**Tracked remote manipulator robot for plant incidents**

**Who needs it and why**
- Plant fire brigades and decommissioning crews must open, lift, carry and wash things where people may not go.
- We are a small firm and build each vehicle to a single customer's order, about 5 a year. Our own people service it.

**What it must do**
- Drive in by remote control. Doors may have to be shut behind it.
- Lift 20 kg with its arm at 1.4 m from the arm's root joint, on a level floor.
- Grip objects up to 80 mm thick, and take other tools on an ISO 9409-1-50-4-M6 flange.
- Spray 6 litres of water-based decontamination liquid in one trip, starting at 3 bar, switched from afar.
- Show the operator the way ahead, the way back and the gripper's work.

**Getting there**
- Doors 800 mm wide and 2,000 mm high.
- Landings and lifts: at its shortest no more than 1,200 mm long, arm not counted.
- Stairs and ramps up to 45°, without deck load.
- 25 m/min on the level.
- 250 kg spread over the decks on level floors, including when the vehicle raises itself.

**Limits**
- Mass: 422 kg with the tank empty.
- Supply: 48 V, to suit the chargers on site. One hour of mixed work per charge.
- If power fails or the stop is pressed, every joint holds its load and the spray shuts.
- Wet floors, spray and wash-down after each job.

**Cost**
- Build cost of €90,000 or less per vehicle, at five a year.

## Design

**What the stairs and the lift ask together**

The slope wants a long base and the lift wants a short one. On 45° the weight shifts back by the height of the centre of mass, estimated at 455 mm. Fixed tracks within 1,200 mm, with end wheels of 112 mm radius over the cleats, have 976 mm between wheel centres. Half of that is 488 mm, which leaves 33 mm before the vehicle tips.

So each corner gets its own track unit, which swings about its drive axle. Laid flat, the last road wheels stand 210 + 597 = 807 mm from the middle. Swung up, the vehicle stands on its four drive wheels and is about 1,140 mm long over its hoses.

| Choice | Taken | Weighed against it | Why that loses |
|---|---|---|---|
| Carrier | four swinging track units | two fixed tracks | 33 mm of tipping margin on 45° |
| Swing drive | worm beside a hollow shaft | planetary gearhead on the swing axis | blocks the track's drive shaft, which runs through that axis |
| Elbow drive | motor on the turret, chain in the arm | motor at the elbow | motor and wheel, 10 kg at 0.7 m, raise the shoulder's 660 N m to 729; it is rated 710 |
| Supply | batteries and radio | trailing cable | doors must shut behind it |

**One worm set, six times**

The four swings, the shoulder and the elbow use the same module 4 worm and 42 teeth at 110 mm centres. The single start has a lead angle of atan(4/52) = 4.4°, so it locks itself and holds the arm when power fails. The price is an efficiency of about 36%. The shoulder also repeats the swing's housing, hollow shaft and taper roller bearings. With five vehicles a year, this repetition serves the cost aim better than six separately optimised drives.

**What each axis needs and gets**

Masses are estimates: vehicle 472 kg, upper arm 21.5, forearm with post 13, hand 11, camera head 4.

| Axis | Needs, N m | Gets, N m |
|---|---|---|
| Track drive | 472 × 9.81 × sin 45° × 0.143 m = 468 in all; about four fifths on the rear pair, so 190 each | 2.4 × 90 × 0.93 = 201 |
| Track swing | (472 + 250) × 9.81 / 4 × 0.642 m = 1,137, as the load passes to the idlers at 41° below level | 75 × 42 × 0.36 = 1,134; 1,500 at peak |
| Slew | unloaded arm held across 45°: 351 × sin 45° = 248 | 120 × 53/14 × 0.95 = 432 |
| Shoulder | (20 × 1.58 + 21.5 × 0.35 + 13 × 0.9 + 4 × 0.55 + 11 × 1.3) × 9.81 = 660 | 710 rated |
| Elbow | (20 × 0.88 + 13 × 0.2 + 11 × 0.6) × 9.81 = 263 | 330, limited for the chain |
| Wrist | (20 × 0.40 + 11 × 0.1) × 9.81 = 89 | 11.5 × 36 × 0.36 = 149 |
| Roll | 20 kg held 150 mm off axis: 29 | 15 × 42/20 × 0.95 = 30 |

The elbow's peak of 450 N m pulls 450 / 0.070 = 6.4 kN in a 12A-1 chain that breaks at 31.3 kN. The slewing ring's race is 124 mm across, so the shoulder's moment loads it with about 2 × 660 / 0.124 = 10.6 kN. The 1.1 kN of weight above it adds 0.44 × 1.1 = 0.5 kN, and the ring bears 50.9 kN static.

**Track units that carry the vehicle**

The track is rubber round an endless aramid ply. Its horns take the drive and run between twin tyres with 2 mm a side. A milled beam carries three road wheels, and a screw pushes the idler out to tension the track. The drive gearmotor rides on its shaft. An arm between two rubber buffers stops it turning, so errors of the welded hull don't bend the shaft.

**An arm that hides its wires**

Upper arm and forearm are open channels with screwed covers. The upper arm's 9 mm walls leave 2.5 mm on each side of the cover's M4 threads. Twelve-millimetre dowels set the worm centres in the turret and take the worms' thrust.

**A grip that stays shut**

A self-locking M12 screw pulls a crosshead, which rocks two cranked links. From 5,300 N in the screw each jaw gets 5,300 / 2 × 34 / 150 = 600 N. At a friction of 0.3, two jaws hold 360 N, and 20 kg weighs 196 N. Disc springs keep the grip if the screw turns slightly against the roll.

**Spray without a compressor**

The tank holds about 14 litres. Filled with 8 and pumped to 3 bar by the hand pump in its cap, it has 6 litres of air. About 0.9 litre stays below the outlet. When 7 litres have left, 6.2 × 4 / 13.2 = 1.9 bar absolute remains, enough to push the last of it out. A normally closed solenoid valve switches the spray.

**How the pieces are made**

Patterns and dies for the metal pieces would be shared by only five vehicles a year. They are therefore cut from stock. Only the tracks and tyres need moulds.

| Pieces | Material | Process and what it asks |
|---|---|---|
| Hull, boxes, hood, pedestal | aluminium 5052-H32 | laser, bend, weld; the slewing ring's seat milled after welding |
| Arm links, turret cases, beams, brackets | aluminium 6061-T6 | milled; pocket corners sized for the cutter |
| Root plates, finger links, jaws | aluminium 7075-T6 | laser-cut or milled; pivots and pilots finished to fit |
| Swing, drive and elbow shafts, worms, slew and roll gears | alloy steel 42CrMo4 | turned, hobbed where toothed, seats ground as needed |
| Drive hubs, idler forks, sprockets | structural steel S355 | turned, laser-cut or milled; weldable |
| Tank | stainless steel 304 | rolled, turned, welded |
| Tracks, tyres | rubber NR | pressed in two-part moulds |
| Crosshead | phosphor bronze | milled and threaded |

Motors, bearings, seals, chain, batteries, cameras, radio, valves and slip ring are bought. So are the worm wheels, cut to our drawing.

**Power and wires**

Four 12 V, 40 Ah batteries in series give 48 V and 1,920 Wh. An 80 A fuse, an isolator and two contactors feed two fuse boards. The stop button opens the contactors and the spray valve's circuit.

The arm's wires pass through the slewing ring, along the shoulder's axis in a fixed tube, and through the hollow elbow shaft. A slip ring takes them across the wrist. The grip motor drives through the hollow roll spindle, so no wire crosses the endless roll.

**Assembly and service**

The hull is welded and painted first. Then come swing cartridges, drive motors, worms and drive shafts, followed by the track frames. Each track goes on from the side with its idler, before the outer wheel halves. The arm is built from the turret outward; boxes, stand and tank come last. The fuses have their own hatch, and the upper arm's cover comes off for the chain.

**Check against the brief**

The model that follows doesn't yet have the load rack, the savings in mass and the change for the elbow's wire loop asked for below. All three must be worked out before its release.

- Doors: met, about 722 mm wide over the wheel covers in a doorway of 800; the hose's slack beside the arm stands out about as far. The tank's handle is 1,629 mm high with tracks raised and 1,716 with tracks flat, under the 2,000; the arm must be lowered.
- Shortest length: met, about 1,140 mm of the 1,200 allowed, with the turret ahead. The hose loops at both ends set it, not the hull.
- 45°: to be tested on stairs and dry ramps, missed on plain wet ramps. The drives have little to spare for the tracks' own drag below their peak of 280 N m, and the tracks need a friction of 1. Wet rubber gives less, and the vehicle would slide back. Such ramps need cross-bars for the cleats to catch; can the buyer fit them? Until then it must stay off. Dry rubber reaches 1 at best, so plain dry ramps need the bars too unless the test shows a margin.
- Speed: met, 200°/s at 143 mm gives 30 m/min, over the 25 asked.
- 250 kg on the decks: missed until the load has room, then to be tested. Standing up takes the swings just past their rating, and an off-centre load takes them further into their peak of 1,500 N m. Boxes and pedestal leave little free deck, so the load first needs a removable rack on the hull's rim, over the level tracks, which must not swing up while it is on. Its place, clear of turret and hose, its mass and the tipping with it have to be worked out.
- 20 kg at 1.4 m: met by the torques above, at 1.58 m to the jaws' middle. At 1.4 m the shoulder needs at most 660 − 20 × 9.81 × 0.18 = 625 N m of its 710. Held out sideways, arm and load shift the centre of mass by 660 / (492 × 9.81) = 0.14 m, and the tyres reach 0.35 m. The tracks must lie flat for it, since the drive axles are just 420 mm apart. The controller keeps the arm drawn in until they do, and keeps them flat while the arm reaches out.
- Grip: met, the jaws open 100 mm for objects of 80. Tool flange: met, once the gripper and its screw are taken out. Pilot and screws alone would let a tool go on a quarter turn wrong, so the roll flange also has the locating pin's hole, 6 H7 and 8 mm deep, on the screws' circle midway between two of them.
- Spray: met by volume, 7 litres where 6 are needed; the jet at the end is to be tested.
- Views: four cameras cover them; to be tested.
- Mass: missed. The estimate is 472 kg, 50 over. Lithium iron phosphate batteries of the same capacity, built for 80 A, would save about 30, at a higher price and if the site's chargers suit them. Where the other 20 can be milled away has to be worked out.
- 48 V: met with the lead batteries; lithium ones wait on the site's chargers. One hour: to be tested. Emptied that fast, lead batteries give only about 60% of their 1,920 Wh, so the work may draw some 1,150 W on average.
- Holding on power failure: worms, brakes, the grip screw and the closed valve provide it; to be tested.
- Wash-down: seals, glands and gaskets are provided; to be tested.
- Cost: not costed, so €90,000 isn't shown. Made pieces, bought parts and assembly hours must be priced before release. Repeated drives, cut stock and few moulds serve it.

Trade-offs accepted, except the wire loop, which stays open:
- Leaning back with the turret ahead, the upper arm meets the tank about 46° behind upright, 24° before the end of its range, so the controller stops it at 40°.
- The elbow's wire loop flexes on a radius of about 10 mm at the top of its range, where 18 is usual. It needs inspection, and before that a wider path over the chain guard or a shorter elbow range, neither of which is in the model yet.
- With the spray gun held, its hose limits the roll to a quarter turn each way.
- Changing a battery means taking off the stand and upper box.

design.py (build123d, millimetres) builds the pieces and their assembly, and ends with product, the parts list, where each made piece names the folder of its shop programs. Part 1 of 7:

FILE: design.py
"""MF3 remote manipulator vehicle: four swinging track units, an arm of five axes and a gripper, a camera head and a spray tank."""
import math
from collections import defaultdict
from types import SimpleNamespace as Sizes

from build123d import *


# ---- Standards
PITCH = {3: 0.5, 4: 0.7, 5: 0.8, 6: 1, 8: 1.25, 10: 1.5, 12: 1.75}  # ISO 261, coarse
CLEAR = {3: 3.4, 4: 4.5, 5: 5.5, 6: 6.6, 8: 9, 10: 11, 12: 13.5}  # ISO 273, medium
CAP_HEAD = {3: (5.5, 2.5), 4: (7, 3), 5: (8.5, 4), 6: (10, 5), 8: (13, 6), 10: (16, 8)}  # ISO 4762: head, key
BUTTON_HEAD = {4: (7.6, 2.2, 2.5), 5: (9.5, 2.75, 3), 6: (10.5, 3.3, 4), 10: (17.5, 5.5, 6)}  # ISO 7380: head, height, key
HEX_HEAD = {6: (10, 4), 8: (13, 5.3)}  # ISO 4017: across flats, height
SUNK_HEAD = Sizes(d=13.44, key=4, hole=7)  # ISO 10642, M6
KEYS = {2: (2, 1.2, 1), 3: (3, 1.8, 1.4), 4: (4, 2.5, 1.8), 5: (5, 3, 2.3), 6: (6, 3.5, 2.8), 8: (7, 4, 3.3), 10: (8, 5, 3.3)}  # DIN 6885: height, depth in shaft and hub
BALL = {"6003": (17, 35, 10), "6005": (25, 47, 12), "6006": (30, 55, 13), "6204": (20, 47, 14), "6205": (25, 52, 15), "6801": (12, 21, 5), "6907": (35, 55, 10)}
TAPER = {"30203": (17, 40, 13.25, 11), "30206": (30, 62, 17.25, 14), "32008": (40, 68, 19, 14.5), "32915": (75, 105, 20, 16)}  # bore, outside, width, cup
ROLLERS = {"30203": Sizes(cone=12, d=5.4, count=14, angle=13.134, lean=11.054, apex=-66.056, reach=74.325), "30206": Sizes(cone=16, d=7.5, count=16, angle=13.856, lean=11.927, apex=-100.123, reach=111.295),
           "32008": Sizes(cone=19, d=6.6, count=22, angle=13.856, lean=12.358, apex=-114.304, reach=126.157), "32915": Sizes(cone=20, d=7, count=32, angle=12.4, lean=11.5, apex=-211.8, reach=225.7)}  # the bearing maker's figures
END_WASHER = 10.5, 32, 4
BIG_DOWEL = Sizes(d=12, slip=12.04, length=30, thread=6)  # ISO 8735: pressed into one piece, a slip fit in the other, and pulled by the thread in its outer end
DOWEL_POSITION = 0.04  # the zone that each hole of a pair lies in
SPLINE = Sizes(module=1.5, teeth=47, play=0.02, hub=(-1, 1.25))  # full-depth involute spline, 20 degrees, side fit; play, and the hub's tip and root, in modules
THRUST = Sizes(bore=12, d=26, width=9)  # 51101
LOCKNUT = {"KM6": (30, 45, 7, 1.5), "KM7": (35, 52, 8, 1.5), "KM13": (65, 85, 12, 2)}  # DIN 981: thread, outside, width, pitch
LEAD_IN, PRESS, SLIP, SEAT, SMALL_SEAT = 0.5, 0.03, 0.04, 0.013, 0.01  # chamfer; interference, play, bearing seat, and that of the small ball bearings
BACKLASH = 0.08  # in modules
UP, DOWN, FORE, AFT, LEFT, RIGHT = (0, 0, 1), (0, 0, -1), (1, 0, 0), (-1, 0, 0), (0, 1, 0), (0, -1, 0)


def polar(radius, angle, centre=(0, 0)):
    return centre[0] + radius * math.cos(math.radians(angle)), centre[1] + radius * math.sin(math.radians(angle))


def bolt_circle(d, count, start=0, centre=(0, 0)):
    return [polar(d / 2, start + 360 * k / count, centre) for k in range(count)]


def grid(xs, ys):
    return [(x, y) for x in xs for y in ys]


def both(half, centre=0):
    return centre - half, centre + half


# ---- Hull
AXLE_X, AXLE_Z = 210, 160
CORNERS = ("front right", 1, -1), ("front left", 1, 1), ("rear right", -1, -1), ("rear left", -1, 1)
HULL = Sizes(half=470, side=205, plate=10, bottom=58, top=340, nose=72, tub=5, inset=4)
HULL_INSIDE, FLOOR = HULL.side - HULL.plate, HULL.bottom + HULL.inset + HULL.tub
RIM = Sizes(half_width=212, thick=10, opening=(890, 360))
DECK = Sizes(z=HULL.top + RIM.thick, rear=5, front=12, seam=128, gap=2, strip=3, way=(35, 0), way_d=60)
DECK_COLLAR = Sizes(d=70, height=15)  # keeps water on the deck out of the cables' way
DRAIN = Sizes(weep=(10, -168), weep_d=8, limbers=both(165), limber=24, plug=10, pitch=1, length=8)  # past the boards, through the bulkheads and out at the floor
BOX_SCREWS = grid(range(-430, 71, 100), both(203))
DECK_SCREWS = grid((160, 250, 340, 430), both(190)) + grid([454], both(162))
BULKHEAD = Sizes(x=105, thick=5, window=280, bar=(230, 245), sill=185, lintel=325)
CABLE_RAIL = Sizes(width=26, length=186, thick=3, ties=92, slots=range(-84, 85, 28), slot=(12, 6))
HATCH = Sizes(z=255, opening=(150, 100), margin=18, thick=4, gasket=2, squeezed=1.6, screws=grid((-56, 0, 56), both(59)) + grid(both(84), both(28)))  # for the fuse boards
SHELF = Sizes(z=140, thick=5, width=300)

# ---- Axle cartridge, used at the four tracks and the shoulder; z runs outward from the hull's middle
SWING_HOUSING = Sizes(start=143, d=125, flange=186, thick=10, end=220.5, land=97, cups=(160, 190), seal=212, screws=bolt_circle(170, 8, 22.5))
SWING_SHAFT = Sizes(start=85, d=75, nut=100, spline=(102, 128), run_out=66, seat=141, land=85, shoulder=210, flange=150, back=222, face=234, pilot=90, end=243, bore=55, relief=50, screws=bolt_circle(130, 8, 22.5))
DRIVE_SHAFT = Sizes(start=14, end_d=25, waist=29, d=30, collar=35, seats=(82, 258), bearings=(86, 217), end=332, keys=(48, 295), key_length=63, clip=230, seal=235, sleeve=38)
BIG_WORM = Sizes(module=4, teeth=42, d=52, centres=110, face=32, length=60, neck=40, shoulder=50, bearing="30206", half=70, bore=20, key=6, socket=36, flange=80, screw=6, screws=grid(both(33), both(33)))
SMALL_WORM = Sizes(module=2.5, teeth=36, d=32, centres=61, face=18, length=40, neck=24, shoulder=36, bearing="30203", half=52, bore=10, key=3, socket=18, flange=58, screw=4, screws=grid(both(24), both(24)))
FOUR_KEYS = (0, 90, 180, 270)
SWING_WHEEL = Sizes(z=120, hub=96, length=40, holes=bolt_circle(118, 14), hole=20)
WORM_HOUSING = Sizes(roof=7, back=14, relief=16, screws=grid(both(60), (87, 135)), dowels=grid(both(60), [111]))
SWING_MOTOR = Sizes(d=76, length=165, seams=(77, 132), reach=0, socket=(52, -128), out=1, worm=BIG_WORM)
ARM_MOTOR = Sizes(d=74, length=312, seams=(60, 215, 285), reach=30, socket=(51, -262), out=1, worm=BIG_WORM)
SLEW_MOTOR = Sizes(d=76, length=150, seams=(77, 122), reach=1, socket=(52, -50), out=-1, worm=BIG_WORM)
WRIST_MOTOR = Sizes(d=54, length=170, seams=(55, 135), reach=0, socket=None, worm=SMALL_WORM)
DRIVE_MOTOR = Sizes(z=42, width=74, half=55, foot=-68, d=80, length=225, socket=(190, 56), feet=grid(both(40), both(24)))
TORQUE_ARM = Sizes(reach=155, thick=15, eye=19)
BUFFER = Sizes(d=40, height=10, squeeze=0.4, washer=3, pillar=14, screw=16)

# ---- Track unit; x runs from the drive axle along the beam, y is square to it, z outward
TRACK_RAISED = 25.5
TRACK = Sizes(z=300, width=115, belt=10, cleat=12, cleat_width=20, horn=22, horn_root=(20, 40), horn_tip=(8, 28), cleats=63)
CORD_PLY = Sizes(width=108, thick=2, pin=4)
DRIVE_WHEEL = Sizes(d=276, teeth=23, play=2, notch=(12, 23), disc=10, disc_d=220, web=7, wall=4, bore=184, drum=5, width=48, screws=bolt_circle(202, 6, 15), holes=bolt_circle(128, 6, 30), hole=46)
DRIVE_HUB = Sizes(seat=50, d=60, flange=96, back=342, face=354, recess=36, floor=334, screws=bolt_circle(80, 12))
WHEEL_COVER = Sizes(crown=215, wall=4)
TYRE = Sizes(d=180, bore=86, width=28, gap=44)
WHEEL_HUB = Sizes(nose=26, recess=78, floor=40, socket=34)
ROAD_WHEELS, ROAD_WHEEL_Y = (215, 406, 597), -135
BEAM = Sizes(start=146, end=700, y=60, height=70, inner=244, outer=290, pockets=((268, 328), (458, 545)), pocket=(50, 34))
BRACKET = Sizes(head=92, thick=20, let_in=5, leg=56, boss=64, half=20, land=41, screws=grid((-27, 0, 27), both(36)))
ROOT_PLATE = Sizes(d=170, thick=15, knee=215, end=405, screws=grid((164, 386), both(15)))
BRACKET_SEAT, ROOT_SEAT = BEAM.outer - BRACKET.let_in, SWING_SHAFT.face + ROOT_PLATE.thick
IDLER = Sizes(x=808, y=48, collar=32, bearings=(254, 322), land=46, sleeve=31, cap=76)
IDLER_FORK = Sizes(start=622, end=858, height=104, travel=(-12, 18), screws=grid((634, 670), both(22)), clamps=grid((721, 737, 753), both(36, IDLER.y)))
IDLER_SLIDE = Sizes(thick=12, start=690, neck=776, end=855, height=104, nose=54)
GUIDE_BAR = Sizes(x=820, length=50, width=19)
TENSIONER = Sizes(x=666, length=16, width=22, height=16, screw=60)
ROLLER = Sizes(x=345, y=88, d=101, pin=18, post=24, start=322, end=344)

# ---- Boxes, stand and tank
LOWER_BOX = Sizes(rear=-470, front=114, half=193, wall=3, foot=4, top=629, frame=5, vents=range(-218, 83, 50), vent_z=603, vent=12, side_stud=(-394, 615), rear_stud=(-165, 515))
VENT_MEMBRANE = Sizes(d=20, thick=0.3)
LID = Sizes(z=LOWER_BOX.top + LOWER_BOX.frame, thick=4, rear=-500, ear=(110, 213), ways=grid([-170], both(22)), seam=-98, gap=1, bar=22, screws=grid([-112], both(185)), hatch_screws=grid((-85, 5, 95), both(185)))
LID_TOP = LID.z + LID.thick
UPPER_BOX = Sizes(rear=-468, front=-130, half=178, wall=2, foot=3, top=833, screws=grid((-445, -360, -240, -155), both(185)), ways=[(-319, -55), (-190, -60)], rear_way=(150, 665), breather=(-240, 815))
STAND = Sizes(z=970, thick=6, post=14, posts=grid((-488, -116), both(105)) + grid([-298], both(201)), margin=9)  # the raised rear tracks pass the plate by 8 and the posts by 6
TANK = Sizes(bar=3, x=-330, d=186, wall=1.5, floor=8, height=541, hoops=(208, 292, 376), hoop=5, band_z=124, band=2, screws=bolt_circle(206, 3, 60), outlet=41, capped=((-85, 74), (170, 511)), port=21, grip=401, guys=((-28, 212), (-155, 174)), crown=22, neck=50, filler=30)
TANK_HANDLE = Sizes(span=56, height=62, width=25, thick=3)
PUMP_BARREL = Sizes(d=26, length=280)  # under the filler cap: a bore of 24, a stroke of 250 and a check valve in its foot
TANK_PAD = Sizes(z=(105, 195), width=70, thick=25)
SIDE_HANDLE = Sizes(spread=24, leg=44, width=28, thick=3, angle=-92)
VALVE = Sizes(seat=26, spindle=38)
SPRAY_VALVE = Sizes(at=(-410, 132), length=56, width=32, height=36, tail=30, coil=44, screws=grid(both(19), [0]))
PIPE_THREAD = Sizes(d=20.955, pitch=1.814, length=12, depth=13)  # G1/2 to ISO 228
HOSE = Sizes(d=20, tail=16, bend=68, arm_clips=grid((190, 480), [26]), box_clips=grid([-62], (575, 500)), hood_clip=(-144, 820), fall=45)  # the clips' screws
HOSE_BOW = [((575, -30, -185), (-0.2, -1, -0.8)), ((705, -175, -280), (1, 0.25, -0.1)), ((805, -5, -190), (0.1, 0.25, 1))]  # the slack behind the upper arm: places and headings
HOSE_CLIP = Sizes(height=12, offset=19, width=15, tab=2)  # DIN 3016
SWIVEL = Sizes(radius=195, d=28, body=30, outlet=68, tail=30)
SWIVEL_ARM = Sizes(start=56, width=44, thick=5, screws=grid(both(14), [66]))
HOSE_FENCE = Sizes(span=(146, 444), foot=178, y=219, height=70, thick=3)
AERIAL = Sizes(at=(-150, -60), d=74, height=52, stud=16)
REAR_CAMERA, FRONT_CAMERA = (-396, -55), (0, 36)  # the rear one looks out between the stand's posts
CAMERA = Sizes(length=120, width=62, height=56, z=66, dip=23, screws=grid([0], both(37)))
STOP_BUTTON, ISOLATOR, CHARGE_SOCKET = (-95, 590), (20, 588), (110, 575)  # y, z on the rear wall
PANEL_HOLE = 22.5
CABLE_GLAND = Sizes(thread=12, hole=12.5, height=16, stub=7)  # M12 x 1.5
LARGE_GLAND = Sizes(thread=16, hole=16.5, height=20, stub=8)  # M16 x 1.5
CONDUIT = Sizes(d=14, socket=19, depth=12, clip=(92, 0), clip_height=22)  # corrugated, 10 mm bore
CONDUIT_GLAND = Sizes(rise=40, radius=16, d=16, bore=8.5, socket=CONDUIT.socket, length=15)
CONDUIT_ELBOW = Sizes(rise=17, radius=16, d=17, bore=9, socket=CONDUIT.socket, length=15)
ELBOW_GLAND = Sizes(rise=12, radius=8, d=11, bore=5, socket=14, length=12, grip=3.4)
BUNDLE = 7  # the arm's wires, across

# ---- Electrics
BATTERY = Sizes(length=197, width=165, height=170, places=grid((-356, -154), both(85)), posts=grid(both(75), [-55]), rods=both(175))
BATTERY_FRAME = Sizes(thick=5, depth=8, width=368, margin=10)
CONTACTOR = Sizes(places=[(65, -150), (65, -80)], d=54, height=70, posts=grid([0], both(14)), screws=grid(both(33), [0]))
MAIN_FUSE = Sizes(at=(-24, -127), height=28, posts=grid([0], both(25)), screws=grid([0], both(48)))
PRECHARGE_RESISTOR = Sizes(at=(-150, 530), length=50, width=16, height=16, lugs=70, screws=[(-11, -20), (11, 20)])  # y, z on the box's front wall
PRECHARGE_RELAY = Sizes(at=(-85, 530), size=28, height=25, screws=grid([0], both(21)))
BLADE_FUSE = Sizes(places={"Control fuse": (92, -5), "Charge fuse": (9, -100)}, height=24, tabs=grid([0], both(14)), screws=grid([0], both(27)))
BUS_BAR = Sizes(at=(-26, 8), height=20, posts=grid([0], (-52, -26, 0, 26, 52)), screws=grid([0], both(68)))
CONVERTER = Sizes(at=(33, 138), size=(120, 90, 48), screws=grid(both(66), [0]))
BOARD_THICK, STANDOFF = 1.6, 8
FUSE_BOARD = Sizes(size=(200, 90), x=52, outlets=range(-70, 71, 28), pegs=grid(both(8), [-11.2]), holes=grid((-95, 0, 95), both(40)))
CONTROL_BOARD = Sizes(size=(140, 100), at=(-290, 0), holes=grid(both(65), both(45)))
MOTOR_BOARD = Sizes(size=(84, 60), holes=grid(both(38), both(26)))
JUNCTION_BOARD = Sizes(size=(84, 104), holes=grid(both(38), both(48)))
RADIO = Sizes(at=(-300, 118), size=(130, 80, 36), screws=grid([0], both(46)))

# ---- Pedestal and turret
SLEW_X, SHOULDER_Z = 330, 720
PEDESTAL = Sizes(length=220, width=262, wall=5, foot=10, margin=20, top=562, roof=15, screws=grid((-90, 0, 90), both(142)) + grid(both(121), [0]), plugs=grid(both(31), [434]))
RING_RECESS, FRICTION_SHIM = 2, 0.15
SLEW_RING = Sizes(z=PEDESTAL.top - RING_RECESS, bore=80, d=165, seat=165.1, relief=(134, 1.5), width=22, race=124, screw=5, sink=(9.5, 5.4), tapped=False, inner=bolt_circle(97, 10), outer=bolt_circle(148, 10))  # RU124
WRIST_RING = Sizes(bore=35, d=95, width=15, race=66, screw=4, sink=(8, 4.4), tapped=True, inner=bolt_circle(45, 8, 22.5), outer=bolt_circle(83, 8, 22.5))  # RU66
SLEW_GEARS = Sizes(module=2.5, wheel=53, pinion=14, shift=0.3, face=30, hub=110, height=46, angle=-90, opening=114)
ROOF_UNDER = PEDESTAL.top - PEDESTAL.roof
SLEW_PINION = Sizes(start=468, teeth=(507, 545), bearing="6006", bush=(20, 23, 10))
SLEW_HOUSING = Sizes(z=464, half=84, room=64, land=48, sink=(15, 6), screws=grid(both(74), both(27)), dowels=grid(both(74), [0]))
TURRET_BASE = Sizes(boss=2, thick=14, d=168, way=(0, 14), way_d=28, screw_x=86, back_z=190)
TURRET_Y = -164  # where the shoulder cartridge's z is 0
CASE = Sizes(half=100, bottom=-122, top=158, thick=84, wall=8, sill=-98, haunch=70, ties=grid(both(62), [-110]) + grid(both(70), [150]), dowels=grid(both(76), [69]))
ELBOW_WHEEL_Z = SWING_WHEEL.z - CASE.thick
CASE_PLATE, CASE_BACK = Sizes(z=ELBOW_WHEEL_Z - CASE.thick / 2, thick=10, dowel_depth=8), Sizes(z=SWING_WHEEL.z + CASE.thick / 2, wall=10)
ROUND_COVER = Sizes(d=166, thick=7, spigot=76, end=10, bearing=-8, eye=50, screws=bolt_circle(146, 6, 30))
JUNCTION = Sizes(size=(112, 196), centre=(-6, 100), depth=80, wall=3, floor=6, lid=3, screws=grid(both(36), (-64, 20)), lid_screws=grid(both(50), both(92)), inlet=(-20, 78), inlet_d=22, ways=grid([30], (-64, -22, 20)), side_way=(6, 50))

# ---- Arm; each link's x runs to the next axis, its z toward the vehicle's right
SHOULDER_ANGLE, ELBOW_ANGLE, WRIST_ANGLE = 86, -113, 64
CHAIN = Sizes(pitch=19.05, roller=11.91, inner=12.57, width=22.6, pin=5.96, pins=26.9, plate=18.1, teeth=23, straights=(23, 8), z=-32, sprocket=12)  # ISO 606 12A-1
TURNBUCKLE = Sizes(thread=12, across=17, length=60, nut=6)
CHAIN_R = CHAIN.pitch / 2 / math.sin(math.pi / CHAIN.teeth)
SPROCKET = Sizes(holes=bolt_circle(88, 6), hole=26)
UPPER_ARM = Sizes(length=700, y=70, radius=92, depth=86, wall=9, floor=6, pad=10, cover=4, boss=84, boss_height=20, lip=4, seal=52, ties=(150, 450), oil_holes=grid((260, 430, 506), [CHAIN.z]))
UPPER_ARM_SCREWS = grid([UPPER_ARM.length * k / 5 for k in range(5)], both(87.5)) + [(-87.5, 0)]
CHAIN_GUARD = Sizes(start=275, width=162, thick=2, eye=58, spacer=43, screws=grid([300], both(35)) + [(590, 0)])
ELBOW_DRIVE = Sizes(start=-17, seat=32, shoulder=72, d=35, bearing=220, collar=40, end=276, bore=16, hub=56, nose=38, key=42, key_length=50)
CABLE_TUBE = Sizes(d=14, wall=1, start=-34, end=282, hub=22, flange=56)
TUBE_BUSH = Sizes(d=20, length=5, bore=10.4, flare=4)
WIRE_BRACKET = Sizes(x=36, width=28, thick=2, shelf=-64, end=-85, tie=(36, 12), angle=20, screws=grid(both(7), [-78]))
ELBOW_SHAFT = Sizes(d=40, end_d=35, seat=48, collar=54, bore=20, way=16, way_z=-55)
ELBOW_CARRIER = Sizes(start=-108, d=90, thick=16, shim=0.5, dowel=5, dowels=grid([-45], both(87.5)), screws=grid([-90], both(87.5)) + [polar(87.5, angle) for angle in range(-90, 91, 45)])
FOREARM = Sizes(length=480, z=-95, radius=66, depth=68, wall=9, floor=6, pad=10, cover=3, hub=64, hub_length=44, step=225, waist=22, top=91, wheel=-39, seal=72, way=42, ties=(110, 380))
FOREARM_SCREWS = grid((0, 160, 320, 480), [-61.5]) + [(-61.5, 0), (0, 61.5), (200, 61.5), (330, 17.5), (541.5, 0)]
WRIST_HUB = Sizes(d=55, length=15, pilot=3, bore=24)
SLIP_RING = Sizes(d=22, length=52, flange=44, thick=4, leads=10, shaft=8, reach=70, bush=10, screws=bolt_circle(35, 3))
HAND = Sizes(rear=-193, front=95, bottom=-92, top=37, half=98, side=10, face=12, wall=3, lid=2, brow=56, bar=10, opening=72, lid_screws=grid((-185, 89), (-72, 18)), board=(-125, -27))
HAND_EYES = Sizes(x=8, z=both(44), d=55, length=95, height=44, screws=grid(both(56), [0]), way=-85)
HORN = Sizes(x=-184, foot=70, height=200, width=50, thick=5, screws=(-166, -126))
ROLL_GEARS = Sizes(module=1.5, wheel=42, pinion=20, face=14, start=60, angle=-67.5, hub=22, socket=18, bush=(10, 12, 8))  # the pinion's bush lies between two screws of the ring
HAND_MOTOR = Sizes(d=42, length=115, pilot=25, shaft=12, out=28, key=4, screws=bolt_circle(35, 4, 45))
HAND_PLATE = Sizes(z=46, thick=6, size=(124, 106), y=-24, pillars=grid(both(53), (19, -67)), pillar=12, dowels=grid(both(53), [-24]), dowel=(6, 50))
ROLL_FLANGE = Sizes(d=63, face=132, pilot=31.5, floor=113, heads=121, bush=23, screws=bolt_circle(50, 4), pin=bolt_circle(50, 1, 45), pin_hole=(6, 8))  # ISO 9409-1-50-4-M6
ROLL_COVER = Sizes(d=112, face=112, nose=90, end=119, seal=(80, 9), screws=bolt_circle(104, 4, 45))
GRIP_SCREW = Sizes(start=58, sleeve=20, collar=28, thrust=127, d=12, thread=180, end=236.2, play=0.3, key_play=0.1, washer=(6.4, 17, 3))
DISC_SPRING = Sizes(d=25, bore=12.2, thick=1.5, cone=0.45)  # DIN 2093 A 25, as fitted: its free cone is 0.55
PALM = Sizes(flange=10, end=170, half=80, thick=20, plate=5, screws=grid([156], (-66, -42, 42, 66)), outline=[(142, 80), (198, 116), (228, 108), (300, 40)],
             plugs=[(237 + 27 * k, side * (86 - 25 * k)) for k in range(3) for side in (1, -1)])
PALM_COVER = Sizes(span=(165, 295), width=55, thick=2, window=((182, 262), both(10)), screws=grid((174, 223, 272), both(18)))
FINGER = Sizes(inner=(215, 52), outer=(200, 96), length=150, width=22, thick=19.6, pin=8, crank=34, knuckle=14, angle=-8)
JAW = Sizes(thick=30, face=16, slot=15, outline=[(-14, -13), (56, -13), (56, 2), (22, 48), (-5, 57), (-29, 57), (-29, 35)])
JAW_PAD = Sizes(span=(14, 52), thick=3)
CROSSHEAD = Sizes(length=36, half=24, notch=9.5)
GUN = Sizes(x=442, inlet=195, lance=-235, nozzle=-290, tip=-320)

# ---- Camera post and head
POST = Sizes(z=2, depth=70, radius=56, wall=9, floor=5, cover=4, hub_length=22, board=(-122, 80), board_angle=-38,
             outline=[(36, 43), (-60, 125), (-130, 172), (-130, 198), (-215, 198), (-215, 70), (-125, -10), (-21, -52)],
             screws=[(-62, 121), (-135, 193), (-210.5, 193), (-210.5, 72), (-122, -6)], cap=96, cap_height=8, cap_screws=bolt_circle(56, 4, 20), plugs=[(-194, 132), (-174, 128), (-140, 84)])
POST_SCREWS = POST.screws + [polar(POST.radius - POST.wall / 2, -30)]
POST_LAMP = Sizes(at=(-85, 55), angle=50, size=(112, 70), depth=38, screws=grid(both(36), [-22]), lead=(-22, 12), way=8)
PAN = Sizes(at=(-172, 198), z=48, flange=44, thick=5, collar=21, rise=10, bore=10, seat=16, screws=bolt_circle(34, 4, 45), wheel=30, pinion=18)
PAN_STOP = Sizes(radius=36, d=5, length=16, range=172)  # two pins that meet
PAN_RETAINER = Sizes(d=64, width=46, bore=31, thick=1.5, screws=grid(both(27), [0]))
HEAD = Sizes(half=42, tilt=148, back=-28, wall=-20, open=25, cover=6, floor=24, room=38, front=30, sill=37, eye=17, way=(14, 92), screws=[(-30, 11), (30, 11), (36, 108)])
TILT = Sizes(angle=-24, wheel=70, pinion=30, z=15, collar=14.5, half=33)
TILT_END = Sizes(flats=8, slot=8.15, length=2.8, screw=5, washer=(5.3, 15, 2))  # the shaft's flats drive the yoke by its slots
HEAD_GEAR = Sizes(module=1, face=8, nose=2)
HEAD_SEAL = Sizes(thick=3, margin=8, grip=0.2)
HEAD_MOTOR = Sizes(x=-24, front=18, length=58, width=40, height=33, d=34, can=88, shaft=8, key=2, out=11, screws=(-10, 10))
YOKE = Sizes(height=48, thick=3, width=44, screws=grid(both(12), both(18)))
STEREO = Sizes(rear=-112, front=118, width=124, height=84, offset=18, socket=(70, -30))  # offset from the pan axis, so that it passes beside the upper arm


# ---- Features that many pieces share

def at_z(z, points):
    return [(x, y, z) for x, y in points]


def at_y(y, points):
    return [(x, y, z) for x, z in points]


def at_x(x, points):
    return [(x, y, z) for y, z in points]


def shifted(points, dx, dy):
    return [(x + dx, y + dy) for x, y in points]


def level(z):
    return Plane.XY.offset(z)


def holes(points, face, d, depth):
    """Holes into the face that looks toward `face`."""
    with Locations(*[Plane(p, z_dir=face) for p in points]):
        Cylinder(d / 2, depth, align=(Align.CENTER, Align.CENTER, Align.MAX), mode=Mode.SUBTRACT)


def tapped(points, face, size, depth):
    """Blind threads, drilled three pitches deeper."""
    holes(points, face, size, depth)
    holes(points, face, round(size - PITCH[size], 1), depth + 3 * PITCH[size])


def bosses(points, face, d, height):
    with Locations(*[Plane(p, z_dir=face) for p in points]):
        Cylinder(d / 2, height, align=(Align.CENTER, Align.CENTER, Align.MIN))


def block(xs, ys, zs, mode=Mode.ADD):
    with Locations((sum(xs) / 2, sum(ys) / 2, sum(zs) / 2)):
        Box(abs(xs[1] - xs[0]), abs(ys[1] - ys[0]), abs(zs[1] - zs[0]), mode=mode)


def panel(xs, ys, radius=0, mode=Mode.ADD):
    """A rectangle of the open sketch, between limits."""
    size = abs(xs[1] - xs[0]), abs(ys[1] - ys[0])
    with Locations((sum(xs) / 2, sum(ys) / 2)):
        if radius:
            RectangleRounded(*size, radius, mode=mode)
        else:
            Rectangle(*size, mode=mode)


def discs(points, d, mode=Mode.ADD):
    with Locations(*points):
        Circle(d / 2, mode=mode)


def pierce(points, d):
    discs(points, d, Mode.SUBTRACT)


def outline(points, mode=Mode.ADD):
    area = sum(a[0] * b[1] - a[1] * b[0] for a, b in zip(points, points[1:] + points[:1]))
    Polygon(*(points if area > 0 else points[::-1]), align=None, mode=mode)


def corners(sketch, points):
    return [sketch.vertices().sort_by_distance((*p, 0))[0] for p in points]


def turned_section(start, outside, inside=0, edge=LEAD_IN):
    """Half section of a turned piece, with a lead-in on every outer corner. Steps are (diameter, z where it ends); a number is a plain bore."""
    def stairs(steps):
        ends = [start] + [z for _, z in steps]
        return [Vector(d / 2, z) for k, (d, _) in enumerate(steps) for z in ends[k:k + 2]]

    inside = inside if isinstance(inside, list) else [(inside, outside[-1][1])]
    rim = stairs(outside) + stairs(inside)[::-1]
    rim = [p for a, p, b in zip(rim[-1:] + rim, rim, rim[1:] + rim[:1]) if a.X or p.X or b.X]
    points = []
    for a, p, b in zip(rim[-1:] + rim, rim, rim[1:] + rim[:1]):
        size = min(edge, (p - a).length / 2.5, (b - p).length / 2.5)
        outer_corner = p.X > 0 and (p - a).cross(b - p).Z > 0 and size >= 0.2
        points += [p + (a - p).normalized() * size, p + (b - p).normalized() * size] if outer_corner else [p]
    with BuildSketch(Plane.XZ) as section:
        Polygon(*[(p.X, p.Y) for p in points], align=None)
    return section.sketch


def keyseat(d, width, length, z, angles=(0,)):
    """DIN 6885 seats in a shaft, at these angles from +x."""
    with BuildSketch(*[Plane.YZ.rotated((0, 0, angle)).offset(d / 2 - KEYS[width][1]) for angle in angles]) as seat:
        with Locations((0, z)):
            SlotOverall(length, width - PRESS, rotation=90)  # P9
    extrude(seat.sketch, amount=KEYS[width][1], mode=Mode.SUBTRACT)


def keyway(d, width, zs, count=1, play=0):
    """DIN 6885 ways, evenly round a bore from +x; one that slides on its key has play."""
    with PolarLocations(0, count):
        block((0, d / 2 + KEYS[width][2]), both((width + play) / 2), zs, Mode.SUBTRACT)


def housing_bore(bearing):
    """M6: a light press on the outer ring."""
    return (BALL | TAPER)[bearing][1] - SEAT


def circlip_groove(z):
    """DIN 472, in a bore of 55."""
    holes([(0, 0, z)], DOWN, 58, 2.15)


def half_tooth(module, teeth, r, shift, backlash=BACKLASH):
    """The angle from the middle of an involute tooth of 20 degrees to its flank, at the radius r."""
    pressure = math.radians(20)
    roll = math.acos(min(module * teeth / 2 * math.cos(pressure) / r, 1))
    return math.degrees((math.pi / 2 - backlash + 2 * shift * math.tan(pressure)) / teeth + math.tan(pressure) - pressure - math.tan(roll) + roll)


def gear_outline(module, teeth, z=0, shift=0, heights=(-1.25, 1), backlash=BACKLASH):
    """The first tooth lies on the x axis."""
    pitch = module * teeth / 2
    base, (root, tip) = pitch * math.cos(math.radians(20)), [pitch + (shift + height) * module for height in heights]
    foot = base if base > root + 0.1 else root
    flank = {r: half_tooth(module, teeth, r, shift, backlash) for r in (foot, (foot + tip) / 2, tip)}
    with BuildSketch(level(z)) as gear:
        with BuildLine():
            for k in range(teeth):
                middle = 360 * k / teeth
                for side in (-1, 1):
                    ThreePointArc(*[polar(r, middle + side * half) for r, half in flank.items()])
                    if foot > root:
                        Line(*[polar(r, middle + side * flank[foot]) for r in (root, foot)])
                ThreePointArc(*[polar(tip, middle + side * flank[tip]) for side in (-1, 0, 1)])
                Line(polar(root, middle + flank[foot]), polar(root, middle + 360 / teeth - flank[foot]))
        make_face()
    return gear.sketch


def bent_section(path, thick, radius):
    """Section of a bent strip. The path is its outer face and turns left at each bend; radius is the inner one."""
    outer = [Vector(*p) for p in path]
    normals = [Vector(0, 0, 1).cross(b - a).normalized() for a, b in zip(outer, outer[1:])]
    inner = [p + (m + n) * (thick / (1 + m.dot(n))) for p, m, n in zip(outer, normals[:1] + normals, normals + normals[-1:])]
    with BuildSketch() as section:
        outline([(p.X, p.Y) for p in outer + inner[::-1]])
        fillet(corners(section, [(p.X, p.Y) for p in inner[1:-1]]), radius)
        fillet(corners(section, path[1:-1]), radius + thick)
    return section.sketch


def loop_round(wheels, grow=0):
    """The taut line round wheels (centre, radius), which are listed anticlockwise."""
    normals = []
    for (a, ra), (b, rb) in zip(wheels, wheels[1:] + wheels[:1]):
        normals.append(math.degrees(math.atan2(b[1] - a[1], b[0] - a[0]) - math.acos((ra - rb) / math.dist(a, b))))
    with BuildLine() as loop:
        for k, ((a, ra), (b, rb)) in enumerate(zip(wheels, wheels[1:] + wheels[:1])):
            CenterArc(a, ra + grow, normals[k - 1], (normals[k] - normals[k - 1]) % 360)
            Line(polar(ra + grow, normals[k], a), polar(rb + grow, normals[k], b))
    return loop.wire()


def spaced_along(loop, count, first):
    """Places at equal steps along a loop from the point `first`; their y points inward."""
    start, middle, places = loop.param_at_point((*first, 0)), Face(loop).center(), []
    for k in range(count):
        point, way = loop.position_at((start + k / count) % 1), loop.tangent_at((start + k / count) % 1)
        way = way if way.cross(middle - point).Z > 0 else -way
        places.append(Location(point, (0, 0, math.degrees(math.atan2(way.Y, way.X)))))
    return places


def sleeve(d, bore, length):
    with BuildPart() as piece:
        revolve(turned_section(0, [(d, length)], bore), Axis.Z)
    return piece.part


# ---- Hull

TUB_END, TUB_FLOOR = HULL.half - HULL.inset, HULL.bottom + HULL.inset
TUB = Sizes(thick=HULL.tub, radius=8, path=[(-TUB_END, HULL.top), (-TUB_END, TUB_FLOOR + 70), (70 - TUB_END, TUB_FLOOR), (TUB_END - 70, TUB_FLOOR), (TUB_END, TUB_FLOOR + 70), (TUB_END, HULL.top)])


def make_hull_tub():
    with BuildPart() as tub:
        extrude(bent_section(TUB.path, TUB.thick, TUB.radius), amount=HULL_INSIDE, both=True)  # sloped ends
        with Locations(*[Plane(p, z_dir=RIGHT) for p in at_y(TUB_FLOOR, grid(both(AXLE_X + TORQUE_ARM.reach), both(DRIVE_MOTOR.z)))]):
            CounterSinkHole(SUNK_HEAD.hole / 2, SUNK_HEAD.d / 2, TUB.thick, 90)  # nothing stands out under the belly
        holes([(0, TUB_FLOOR, 0)], RIGHT, DRAIN.plug, TUB.thick)
    return tub.part


def make_hull_side(hatch=False):
    half = [(HULL.half - HULL.nose, HULL.bottom), (HULL.half, HULL.bottom + HULL.nose), (HULL.half, HULL.top)]
    with BuildPart() as side:
        with BuildSketch():
            outline(half + [(-x, y) for x, y in half[::-1]])
            for x in both(AXLE_X):
                pierce([(x, AXLE_Z)], SWING_HOUSING.d)
                pierce(shifted(SWING_HOUSING.screws, x, AXLE_Z), 6)
                pierce(shifted(WORM_HOUSING.screws, x, AXLE_Z), CLEAR[8])
                pierce(shifted(WORM_HOUSING.dowels, x, AXLE_Z), BIG_DOWEL.slip)
            if hatch:
                with Locations((0, HATCH.z)):
                    RectangleRounded(*HATCH.opening, 15, mode=Mode.SUBTRACT)
                    pierce(HATCH.screws, 5)
        extrude(amount=HULL.plate)
    return side.part


def make_hatch_side():
    return make_hull_side(hatch=True)


def hatch_plate(thick, open_middle):
    with BuildPart() as plate:
        with BuildSketch():
            RectangleRounded(*[size + 2 * HATCH.margin for size in HATCH.opening], 30)
            pierce(HATCH.screws, CLEAR[5])
            if open_middle:
                RectangleRounded(*HATCH.opening, 15, mode=Mode.SUBTRACT)
        extrude(amount=-thick)
    return plate.part


def make_hatch_gasket():
    return hatch_plate(HATCH.gasket, True)


def make_hatch_cover():
    return hatch_plate(HATCH.thick, False)


def make_hull_rim():
    with BuildPart() as rim:
        with BuildSketch():
            RectangleRounded(2 * HULL.half, 2 * RIM.half_width, 5)
            RectangleRounded(*RIM.opening, 15, mode=Mode.SUBTRACT)
            pierce(BOX_SCREWS, 5)
            pierce(DECK_SCREWS, 8)
        extrude(amount=RIM.thick)
    return rim.part


def make_bulkhead():
    with BuildPart() as wall:
        with BuildSketch():
            panel(both(HULL_INSIDE), (FLOOR, HULL.top))
            for heights in ((FLOOR + 15, SHELF.z - 15), (BULKHEAD.sill, BULKHEAD.bar[0]), (BULKHEAD.bar[1], BULKHEAD.lintel)):
                panel(both(BULKHEAD.window / 2), heights, 12, Mode.SUBTRACT)
            pierce(grid(DRAIN.limbers, [FLOOR]), DRAIN.limber)
        extrude(amount=BULKHEAD.thick)
    return wall.part


def make_cable_rail():
    """The motors' cables are tied to the bridges between its slots."""
    s, edge = CABLE_RAIL, BULKHEAD.x + BULKHEAD.thick
    with BuildPart() as rail:
        with BuildSketch():
            panel((edge - s.width, edge), both(s.length / 2), 3)
            with Locations(*grid([s.ties], s.slots)):
                SlotOverall(*s.slot, rotation=90, mode=Mode.SUBTRACT)
        extrude(amount=s.thick)
    return rail.part


def make_board_shelf():
    with BuildPart() as shelf:
        with BuildSketch():
            Rectangle(2 * BULKHEAD.x, SHELF.width)
            pierce([(x + v, u) for x in both(FUSE_BOARD.x) for u, v in FUSE_BOARD.holes], 3)
        extrude(amount=SHELF.thick)
    return shelf.part


BATTERY_ROWS = sorted({x for x, _ in BATTERY.places})
SWITCHGEAR = [*[("Contactor", at, CONTACTOR) for at in CONTACTOR.places], *[(name, at, BLADE_FUSE) for name, at in BLADE_FUSE.places.items()],
              ("Main fuse", MAIN_FUSE.at, MAIN_FUSE), ("Bus bar", BUS_BAR.at, BUS_BAR), ("Converter", CONVERTER.at, CONVERTER)]
SWITCHGEAR_SCREWS = [p for _, at, s in SWITCHGEAR for p in shifted(s.screws, *at)]


def make_rear_deck():
    with BuildPart() as deck:
        with BuildSketch():
            panel((-HULL.half, DECK.seam), both(RIM.half_width), 5)
            pierce(BOX_SCREWS, CLEAR[5])
            pierce([DECK.way], DECK.way_d)
            pierce([DRAIN.weep], DRAIN.weep_d)
            pierce(SWITCHGEAR_SCREWS, 4)
        extrude(amount=DECK.rear)
    return deck.part


def make_deck_collar():
    with BuildPart() as collar:
        bosses([(0, 0, 0)], UP, DECK_COLLAR.d, DECK_COLLAR.height)
        Hole(DECK.way_d / 2)
    return collar.part


def make_front_deck():
    with BuildPart() as deck:
        with BuildSketch():
            panel((DECK.seam + DECK.gap, HULL.half), both(RIM.half_width), 5)
            panel(both(PEDESTAL.length / 2 - 8, SLEW_X), both(PEDESTAL.width / 2 - 8), 15, Mode.SUBTRACT)
            pierce(DECK_SCREWS, CLEAR[8])
            pierce(shifted(PEDESTAL.screws, SLEW_X, 0), 8)
        extrude(amount=DECK.front)
    return deck.part


# ---- Axle cartridge and worm stage

def make_swing_housing():
    s, cup = SWING_HOUSING, TAPER["32915"][1] - PRESS
    with BuildPart() as housing:
        revolve(turned_section(s.start, [(s.d - 3 * SLIP, HULL.side), (s.flange, HULL.side + s.thick), (s.d, s.end)], [(cup, s.cups[0]), (s.land, s.cups[1]), (cup, s.end)]), Axis.Z)
        holes(at_z(HULL.side + s.thick, s.screws), UP, CLEAR[6], s.thick)
    return housing.part


def make_swing_shaft():
    """The spline takes 1500 N m at 16 MPa, with three quarters of its teeth bearing."""
    s, thread, tip = SWING_SHAFT, LOCKNUT["KM13"][0], SPLINE.module * (SPLINE.teeth + 2)
    steps = [(thread, s.nut - 2), (thread - 3, s.spline[0]), (tip, s.spline[1]), (s.run_out, s.seat), (s.d + SEAT, s.shoulder), (s.land, s.back), (s.flange, s.face), (s.pilot - SLIP, s.end)]  # M65 x 2 and its relief come first
    _, cup, width = BALL["6005"]
    bores = [(cup + SLIP / 2, DRIVE_SHAFT.bearings[0] + width + 2), (s.relief, DRIVE_SHAFT.bearings[1]), (s.bore - SEAT, s.end)]  # the inner bearing floats, the outer one locates
    with BuildPart() as shaft:
        revolve(turned_section(s.start, steps, bores), Axis.Z)
        circlip_groove(DRIVE_SHAFT.clip)
        with BuildSketch(level(s.spline[0])):
            Circle(s.land / 2)
            add(gear_outline(SPLINE.module, SPLINE.teeth, backlash=SPLINE.play), mode=Mode.SUBTRACT)
        extrude(amount=s.spline[1] - s.spline[0], mode=Mode.SUBTRACT)
        holes(at_z(s.face, s.screws), UP, 10, s.face - s.back)
    return shaft.part


def make_drive_shaft():
    s = DRIVE_SHAFT
    steps = [(s.end_d - SLIP / 2, s.seats[0]), (s.end_d + SEAT, s.bearings[0] + BALL["6005"][2]), (s.waist, s.bearings[1] - 30), (s.collar, s.bearings[1]), (s.d + SEAT, s.clip), (s.d - SLIP / 2, s.seats[1] - 1), (s.end_d - SLIP / 2, s.end)]
    with BuildPart() as shaft:
        revolve(turned_section(s.start, steps), Axis.Z)
        for z in s.keys:
            keyseat(s.end_d, 8, s.key_length, z)
        tapped([(0, 0, s.end)], UP, 10, 20)
    return shaft.part


def make_shaft_sleeve():
    """The hub's screw clamps the locating bearing through it against the shaft's collar; the seal runs on it."""
    s = DRIVE_SHAFT
    return sleeve(s.sleeve, s.d, s.seats[1] - s.clip)


BUFFER_PILLAR = 2 * BUFFER.height + TORQUE_ARM.thick - BUFFER.squeeze


def make_buffer_pillar():
    """Stands on the hull's floor, and sets how far the buffers are squeezed."""
    with BuildPart() as pillar:
        bosses([(0, 0, 0)], UP, BUFFER.pillar, BUFFER_PILLAR)
        Hole((6 - PITCH[6]) / 2)
        for z, face in ((0, DOWN), (BUFFER_PILLAR, UP)):
            holes([(0, 0, z)], face, 6, BUFFER.screw - 2)
    return pillar.part


def make_torque_arm():
    """The drive gearmotor rides on its shaft; this arm, between two rubber buffers, only keeps it from turning."""
    s, half, width = TORQUE_ARM, DRIVE_MOTOR.half, DRIVE_MOTOR.width
    side = [(-half, width / 2), (half, width / 2), (s.reach + BUFFER.d / 2, BUFFER.d / 2)]
    with BuildPart() as arm:
        with BuildSketch() as shape:
            outline(side + [(x, -y) for x, y in side[::-1]])
            fillet(shape.vertices(), 8)
            pierce(DRIVE_MOTOR.feet, CLEAR[8])
            pierce([(s.reach, 0)], s.eye)
        extrude(amount=-s.thick)
    return arm.part


def worm_groove(worm):
    """Root radius, and the groove's width there."""
    return worm.d / 2 - 1.25 * worm.module, worm.module * (math.pi / 2 + BACKLASH - 2.5 * math.tan(math.radians(20)))


def worm_shaft(worm):
    """A single right-hand start, which locks itself; the gearmotor's shaft is keyed into the +z end."""
    journal, _, width, _ = TAPER[worm.bearing]
    lead, end, (root, floor) = math.pi * worm.module, worm.shoulder + width - 1, worm_groove(worm)
    depth = 2.4 * worm.module
    mouth = floor + 2 * depth * math.tan(math.radians(20))
    with BuildPart() as turn:
        with BuildSketch(Plane.XZ):
            outline([(root, -floor / 2), (root + depth, -mouth / 2), (root + depth, mouth / 2), (root, floor / 2)])
        sweep(path=Edge.make_helix(lead, lead, worm.d / 2), is_frenet=True)
    steps = [(journal + SEAT, -worm.shoulder), (worm.neck, -worm.length / 2), (worm.d + 2 * worm.module, worm.length / 2), (worm.neck, worm.shoulder), (journal + SEAT, end)]
    with BuildPart() as shaft:
        revolve(turned_section(-end, steps, [(0, end - worm.socket - 6), (worm.bore, end)]), Axis.Z)
        for k in range(-3, 3):
            with Locations((0, 0, k * lead)):
                add(turn.part, mode=Mode.SUBTRACT)
        keyway(worm.bore, worm.key, (end - worm.socket, end))
    return shaft.part


def make_worm():
    return worm_shaft(BIG_WORM)


def worm_end_cap(worm):
    """Its spigot is faced to take the play out of the worm's bearings."""
    _, cup, width, _ = TAPER[worm.bearing]
    with BuildPart() as cap:
        with BuildSketch():
            RectangleRounded(worm.flange, worm.flange, 6)
            pierce(worm.screws, CLEAR[worm.screw])
        extrude(amount=-8)
        bosses([(0, 0, 0)], UP, cup - 0.2, worm.half - worm.shoulder - width)
        holes([(0, 0, 3)], UP, cup - 8, 3)
    return cap.part


def make_worm_cap():
    return worm_end_cap(BIG_WORM)


def worm_bores(worm, x, half, z):
    """The bearing bore along x, and the threads for motor and cap at its ends."""
    holes([(x + half, worm.centres, z)], FORE, housing_bore(worm.bearing), 2 * half)
    for end, face in zip(both(half, x), (AFT, FORE)):
        tapped(at_x(end, shifted(worm.screws, worm.centres, z)), face, worm.screw, 2 * worm.screw + 1.5)


def make_worm_housing():
    s, w = WORM_HOUSING, BIG_WORM
    low, high = both(w.flange / 2, w.centres)
    inner = SWING_WHEEL.z - w.flange / 2
    with BuildPart() as housing:
        block(both(w.half), (low, high), (inner, HULL_INSIDE))
        with BuildSketch(Plane.XZ.offset(s.roof - high)):
            panel(both(w.shoulder), (inner - 20, HULL_INSIDE - s.back), 12)
        extrude(amount=w.flange, mode=Mode.SUBTRACT)
        block(both(w.shoulder), (low, low + s.relief), (inner, HULL_INSIDE), Mode.SUBTRACT)
        with BuildSketch(Plane.XZ.offset(-low)):  # clears the wheel's tips
            panel(both(w.shoulder + 9), both(w.face / 2 + 12, SWING_WHEEL.z), 11)
        extrude(amount=-7, mode=Mode.SUBTRACT)
        worm_bores(w, 0, w.half, SWING_WHEEL.z)
        tapped(at_z(HULL_INSIDE, s.screws), UP, 8, 21)
        holes(at_z(HULL_INSIDE, s.dowels), UP, BIG_DOWEL.d, BIG_DOWEL.length - HULL.plate + 3)
    return housing.part


# ---- Track unit

TRACK_WHEELS = [((0, 0), DRIVE_WHEEL.d / 2), ((ROAD_WHEELS[0], ROAD_WHEEL_Y), TYRE.d / 2), ((ROAD_WHEELS[-1], ROAD_WHEEL_Y), TYRE.d / 2), ((IDLER.x, IDLER.y), TYRE.d / 2)]
GROUND_ANGLE = -90 - TRACK_RAISED  # where the drive wheel stands on a cleat


def make_cord_ply():
    """Lies on the track's pitch line and carries its pull."""
    with BuildPart() as ply:
        with BuildSketch():
            add(Face(loop_round(TRACK_WHEELS, (TRACK.belt + CORD_PLY.thick) / 2)))
            add(Face(loop_round(TRACK_WHEELS, (TRACK.belt - CORD_PLY.thick) / 2)), mode=Mode.SUBTRACT)
        extrude(amount=CORD_PLY.width / 2, both=True)
    return ply.part


def make_track():
    """Endless, and moulded round its cord ply. The horns take the drive, and guide it with 2 mm a side between the twin tyres and in the drive wheel."""
    s = TRACK
    places = spaced_along(loop_round(TRACK_WHEELS, s.belt / 2), s.cleats, polar((DRIVE_WHEEL.d + s.belt) / 2, GROUND_ANGLE))
    with BuildPart() as horn:
        for height, size in ((s.belt / 2 - 1, s.horn_root), (s.belt / 2 + s.horn, s.horn_tip)):
            with BuildSketch(Plane.XZ.offset(-height)):
                Rectangle(*size)
        loft(ruled=True)
    with BuildPart() as track:
        with BuildSketch():
            add(Face(loop_round(TRACK_WHEELS, s.belt)))
            discs([p * Pos(0, s.cleat_width / 2 - s.belt / 2 - s.cleat) for p in places], s.cleat_width)
            add(Face(loop_round(TRACK_WHEELS)), mode=Mode.SUBTRACT)
        extrude(amount=s.width / 2, both=True)
        with Locations(*places):
            add(horn.part)
        add(make_cord_ply(), mode=Mode.SUBTRACT)
        for z, edge in zip(both(s.width / 2), (DOWN, UP)):  # left by the mould's pins that hold the ply
            holes([(p.position.X, p.position.Y, z) for p in places[::7]], edge, CORD_PLY.pin, (s.width - CORD_PLY.width) / 2)
    return track.part


def make_root_plate():
    s = ROOT_PLATE
    low, high = both(BEAM.height / 2, BEAM.y)
    with BuildPart() as plate:
        with BuildSketch() as shape:
            Circle(s.d / 2)
            outline([polar(s.d / 2, -57), (s.knee, low), (s.end, low), (s.end, high), (s.d / 2, high), polar(s.d / 2, 96)])
            fillet(corners(shape, [(s.knee, low), (s.end, low), (s.end, high)]), 12)
            pierce([(0, 0)], SWING_SHAFT.pilot)
            pierce(SWING_SHAFT.screws + shifted(s.screws, 0, BEAM.y), CLEAR[10])
        extrude(amount=s.thick / 2, both=True)
    return plate.part


def make_track_beam():
    s = BEAM
    with BuildPart() as beam:
        block((s.start, s.end), both(s.height / 2), (s.inner, s.outer))
        with BuildSketch(level(s.outer)):
            for ends in s.pockets:
                panel(ends, both(s.pocket[0] / 2), 11)
        extrude(amount=-s.pocket[1], mode=Mode.SUBTRACT)
        for x in ROAD_WHEELS:
            block(both(BRACKET.head / 2 + 0.1, x), both(s.height), (BRACKET_SEAT, s.outer), Mode.SUBTRACT)
        block((s.start, ROOT_PLATE.end + 1), both(s.height), (s.inner, ROOT_SEAT), Mode.SUBTRACT)
        tapped(at_z(BRACKET_SEAT, [(x + v, u) for x in ROAD_WHEELS for u, v in BRACKET.screws]), UP, 6, 12)
        tapped(at_z(BRACKET_SEAT, grid(ROAD_WHEELS, [0])), UP, 8, 17)
        tapped(at_z(s.outer, grid([ROLLER.x], both(ROLLER.y - s.y))), UP, 8, 17)  # the roller's thread twice: one beam for left and right
        tapped(at_z(ROOT_SEAT, ROOT_PLATE.screws), DOWN, 10, 23)
        tapped(at_z(s.inner, IDLER_FORK.screws), DOWN, 8, 17)
    return beam.part

def make_wheel_bracket():
    """The axle is z; the leg runs up along x, and its head is let into the beam."""
    s, rise, seat = BRACKET, BEAM.y - ROAD_WHEEL_Y, BRACKET_SEAT - TRACK.z
    cup, width = housing_bore("6204"), BALL["6204"][2]
    low, high = both(BEAM.height / 2, rise)
    with BuildPart() as bracket:
        with BuildSketch(level(seat)) as shape:
            Circle(s.boss / 2)
            panel((0, low), both(s.leg / 2))
            panel((low, high), both(s.head / 2), 4)
            fillet(corners(shape, grid((15, low), both(s.leg / 2))), 11)
        extrude(amount=s.thick)
        Cylinder(s.boss / 2, 2 * s.half)
        holes([(0, 0, s.half)], UP, s.land, 2 * s.half)
        holes([(0, 0, s.half)], UP, cup, width)
        holes([(0, 0, -s.half)], DOWN, cup, width)
        holes(at_z(seat + s.thick, shifted(s.screws, rise, 0)), UP, CLEAR[6], s.thick)
        holes([(rise, 0, seat + s.thick)], UP, CLEAR[8], s.thick)
    return bracket.part


def make_wheel_axle():
    d, _, width = BALL["6204"]
    collar, end = BRACKET.half - width, WHEEL_HUB.socket - 1
    with BuildPart() as axle:
        revolve(turned_section(-end, [(d - SLIP / 2, -BRACKET.half), (d + SEAT, -collar), (WHEEL_HUB.nose, collar), (d + SEAT, BRACKET.half), (d - SLIP / 2, end)]), Axis.Z)
        tapped([(0, 0, end)], UP, 8, 16)
        tapped([(0, 0, -end)], DOWN, 8, 16)
    return axle.part


def make_wheel_hub():
    s, face = WHEEL_HUB, TYRE.gap / 2 + TYRE.width
    with BuildPart() as hub:
        revolve(turned_section(BRACKET.half, [(s.nose, TYRE.gap / 2), (TYRE.bore - 0.1, face)], [(BALL["6204"][0], s.socket), (CLEAR[8], s.floor), (s.recess, face)]), Axis.Z)
    return hub.part


def make_tyre():
    with BuildPart() as tyre:
        Cylinder(TYRE.d / 2, TYRE.width)
        fillet(tyre.edges().filter_by(GeomType.CIRCLE), 4)
        Hole(TYRE.bore / 2)
    return tyre.part


def make_idler_fork():
    s = IDLER_FORK
    with BuildPart() as fork:
        with BuildSketch():
            panel((s.start, s.end), both(s.height / 2, IDLER.y), 10)
            with Locations((IDLER.x + sum(s.travel) / 2, IDLER.y)):
                SlotCenterToCenter(s.travel[1] - s.travel[0], IDLER.collar + 2, mode=Mode.SUBTRACT)
            pierce(shifted(s.screws, 0, BEAM.y), CLEAR[8])
            pierce(s.clamps, 8)
        extrude(amount=(BEAM.inner - SWING_SHAFT.face) / 2, both=True)
    return fork.part


def make_guide_bar():
    with BuildPart() as bar:
        with BuildSketch():
            RectangleRounded(GUIDE_BAR.length, GUIDE_BAR.width, 2)
        extrude(amount=-IDLER_SLIDE.thick)
    return bar.part


def make_tension_block():
    s = TENSIONER
    with BuildPart() as lug:
        Box(s.height, s.width, s.length)
        Hole(8 / 2)
    return lug.part


def make_idler_slide():
    s = IDLER_SLIDE
    xs = [x - travel for x, _ in IDLER_FORK.clamps for travel in IDLER_FORK.travel]
    with BuildPart() as slide:
        with BuildSketch():
            panel((s.start, s.neck), both(s.height / 2), 4)
            panel((s.start, s.end), both(s.nose / 2), 8)
            with Locations(*{((min(xs) + max(xs)) / 2, y - IDLER.y) for _, y in IDLER_FORK.clamps}):
                SlotCenterToCenter(max(xs) - min(xs), CLEAR[8], mode=Mode.SUBTRACT)
            pierce([(IDLER.x, 0)], BALL["6205"][0])
        extrude(amount=-s.thick)
    return slide.part


IDLER_END = IDLER.bearings[1] + BALL["6205"][2]


def make_idler_axle():
    d = BALL["6205"][0]
    with BuildPart() as axle:
        revolve(turned_section(SWING_SHAFT.face - IDLER_SLIDE.thick - 4, [(d - SLIP, SWING_SHAFT.face), (IDLER.collar, IDLER.bearings[0]), (d - SLIP / 2, IDLER_END - 0.5)]), Axis.Z)
        tapped([(0, 0, IDLER_END - 0.5)], UP, 10, 20)
    return axle.part


def make_idler_hub():
    (_, cup, width), (inner, outer) = BALL["6205"], both(TYRE.gap / 2 + TYRE.width, TRACK.z)
    steps = [(TYRE.bore - 0.1, inner + TYRE.width), (TYRE.bore + 4, outer - TYRE.width), (TYRE.bore - 0.1, outer)]
    with BuildPart() as hub:
        revolve(turned_section(inner, steps, [(cup - SEAT, IDLER.bearings[0] + width), (IDLER.land, IDLER.bearings[1]), (cup - SEAT, IDLER_END), (IDLER.cap, outer)]), Axis.Z)
    return hub.part


def make_idler_sleeve():
    return sleeve(IDLER.sleeve, BALL["6205"][0] + 0.5, IDLER.bearings[1] - IDLER.bearings[0] - BALL["6205"][2])


def make_idler_cap():
    with BuildPart() as cap:
        revolve(turned_section(-8, [(IDLER.cap + 2 * PRESS, 0), (TYRE.bore - 2, 4)], [(IDLER.cap - 6, 1.8), (0, 4)]), Axis.Z)
    return cap.part


def make_roller_pin():
    s = ROLLER
    with BuildPart() as pin:
        revolve(turned_section(BEAM.outer, [(s.post, s.start - 0.2), (s.pin - 0.1, s.end + 0.2)], CLEAR[8]), Axis.Z)
    return pin.part


def make_return_roller():
    s = ROLLER
    with BuildPart() as roller:
        revolve(turned_section(s.start, [(s.d, s.start + TYRE.width)], [(s.pin, s.end), (34, s.start + TYRE.width)], edge=1), Axis.Z)
    return roller.part


def make_drive_hub():
    s, start = DRIVE_HUB, DRIVE_SHAFT.seats[1]
    with BuildPart() as hub:
        revolve(turned_section(start, [(s.seat - 0.2, TRACK.z + DRIVE_WHEEL.disc / 2), (s.d, s.back), (s.flange, s.face)], [(DRIVE_SHAFT.end_d, s.floor), (s.recess, s.face)]), Axis.Z)
        keyway(DRIVE_SHAFT.end_d, 8, (start, s.floor))
        holes(at_z(s.face, s.screws), UP, 5, s.face - s.back)
    return hub.part


def make_tooth_disc():
    """Carries the two toothed rims."""
    s = DRIVE_WHEEL
    with BuildPart() as disc:
        with BuildSketch():
            Circle(s.disc_d / 2 - 0.15)
            pierce([(0, 0)], DRIVE_HUB.seat)
            pierce(s.holes, s.hole)
            pierce(s.screws + [(x, -y) for x, y in s.screws], 6)  # six threads for each rim
        extrude(amount=s.disc / 2, both=True)
    return disc.part


def make_drive_rim():
    """Two of them, back to back, make the sprocket: their notches take the horns over their whole width."""
    s, side = DRIVE_WHEEL, TYRE.gap / 2
    tip, root, web = s.d / 2 - s.play, s.d / 2 - TRACK.horn - s.play, s.disc / 2 + s.web
    with BuildSketch() as notch:
        outline([(root, -s.notch[0] / 2), (tip, -s.notch[1] / 2), (tip, s.notch[1] / 2), (root, s.notch[0] / 2)])
        fillet(notch.vertices().group_by(Axis.X)[0], 4.5)
    with BuildPart() as rim:
        revolve(turned_section(0.2, [(2 * tip - 0.2, side), (s.d, s.width)], [(s.disc_d, s.disc / 2), (s.bore, web), (s.disc_d, side + s.wall), (s.d - 2 * s.drum, s.width)]), Axis.Z)
        with BuildSketch(), PolarLocations(0, s.teeth):
            add(notch.sketch)
        extrude(amount=side, mode=Mode.SUBTRACT)
        holes(at_z(web, s.screws), UP, CLEAR[6], s.web)
    return rim.part


def make_wheel_cover():
    s, edge = WHEEL_COVER, DRIVE_WHEEL.d / 2 - DRIVE_WHEEL.drum - 0.5
    crown, brim = s.crown / 2, TRACK.z + DRIVE_WHEEL.width - DRIVE_HUB.face - 2
    with BuildPart() as cover:
        with BuildSketch(Plane.XZ):
            outline([(0, 0), (crown - 6, 0), (crown - 6, brim - 6), (edge, brim - 6), (edge, brim), (crown, brim), (crown, 0), (crown - s.wall, s.wall), (0, s.wall)])
        revolve(axis=Axis.Z)
        holes(at_z(s.wall, DRIVE_HUB.screws), UP, CLEAR[5], s.wall)
    return cover.part


# ---- Battery box, electronics box, stand and tank

BOX_FOOT = DECK.z + DECK.rear + LOWER_BOX.foot
BOX_FRONT = Sizes(thick=LOWER_BOX.wall, radius=4, path=[(LOWER_BOX.rear, -LOWER_BOX.half), (LOWER_BOX.front, -LOWER_BOX.half), (LOWER_BOX.front, LOWER_BOX.half - LOWER_BOX.wall)])
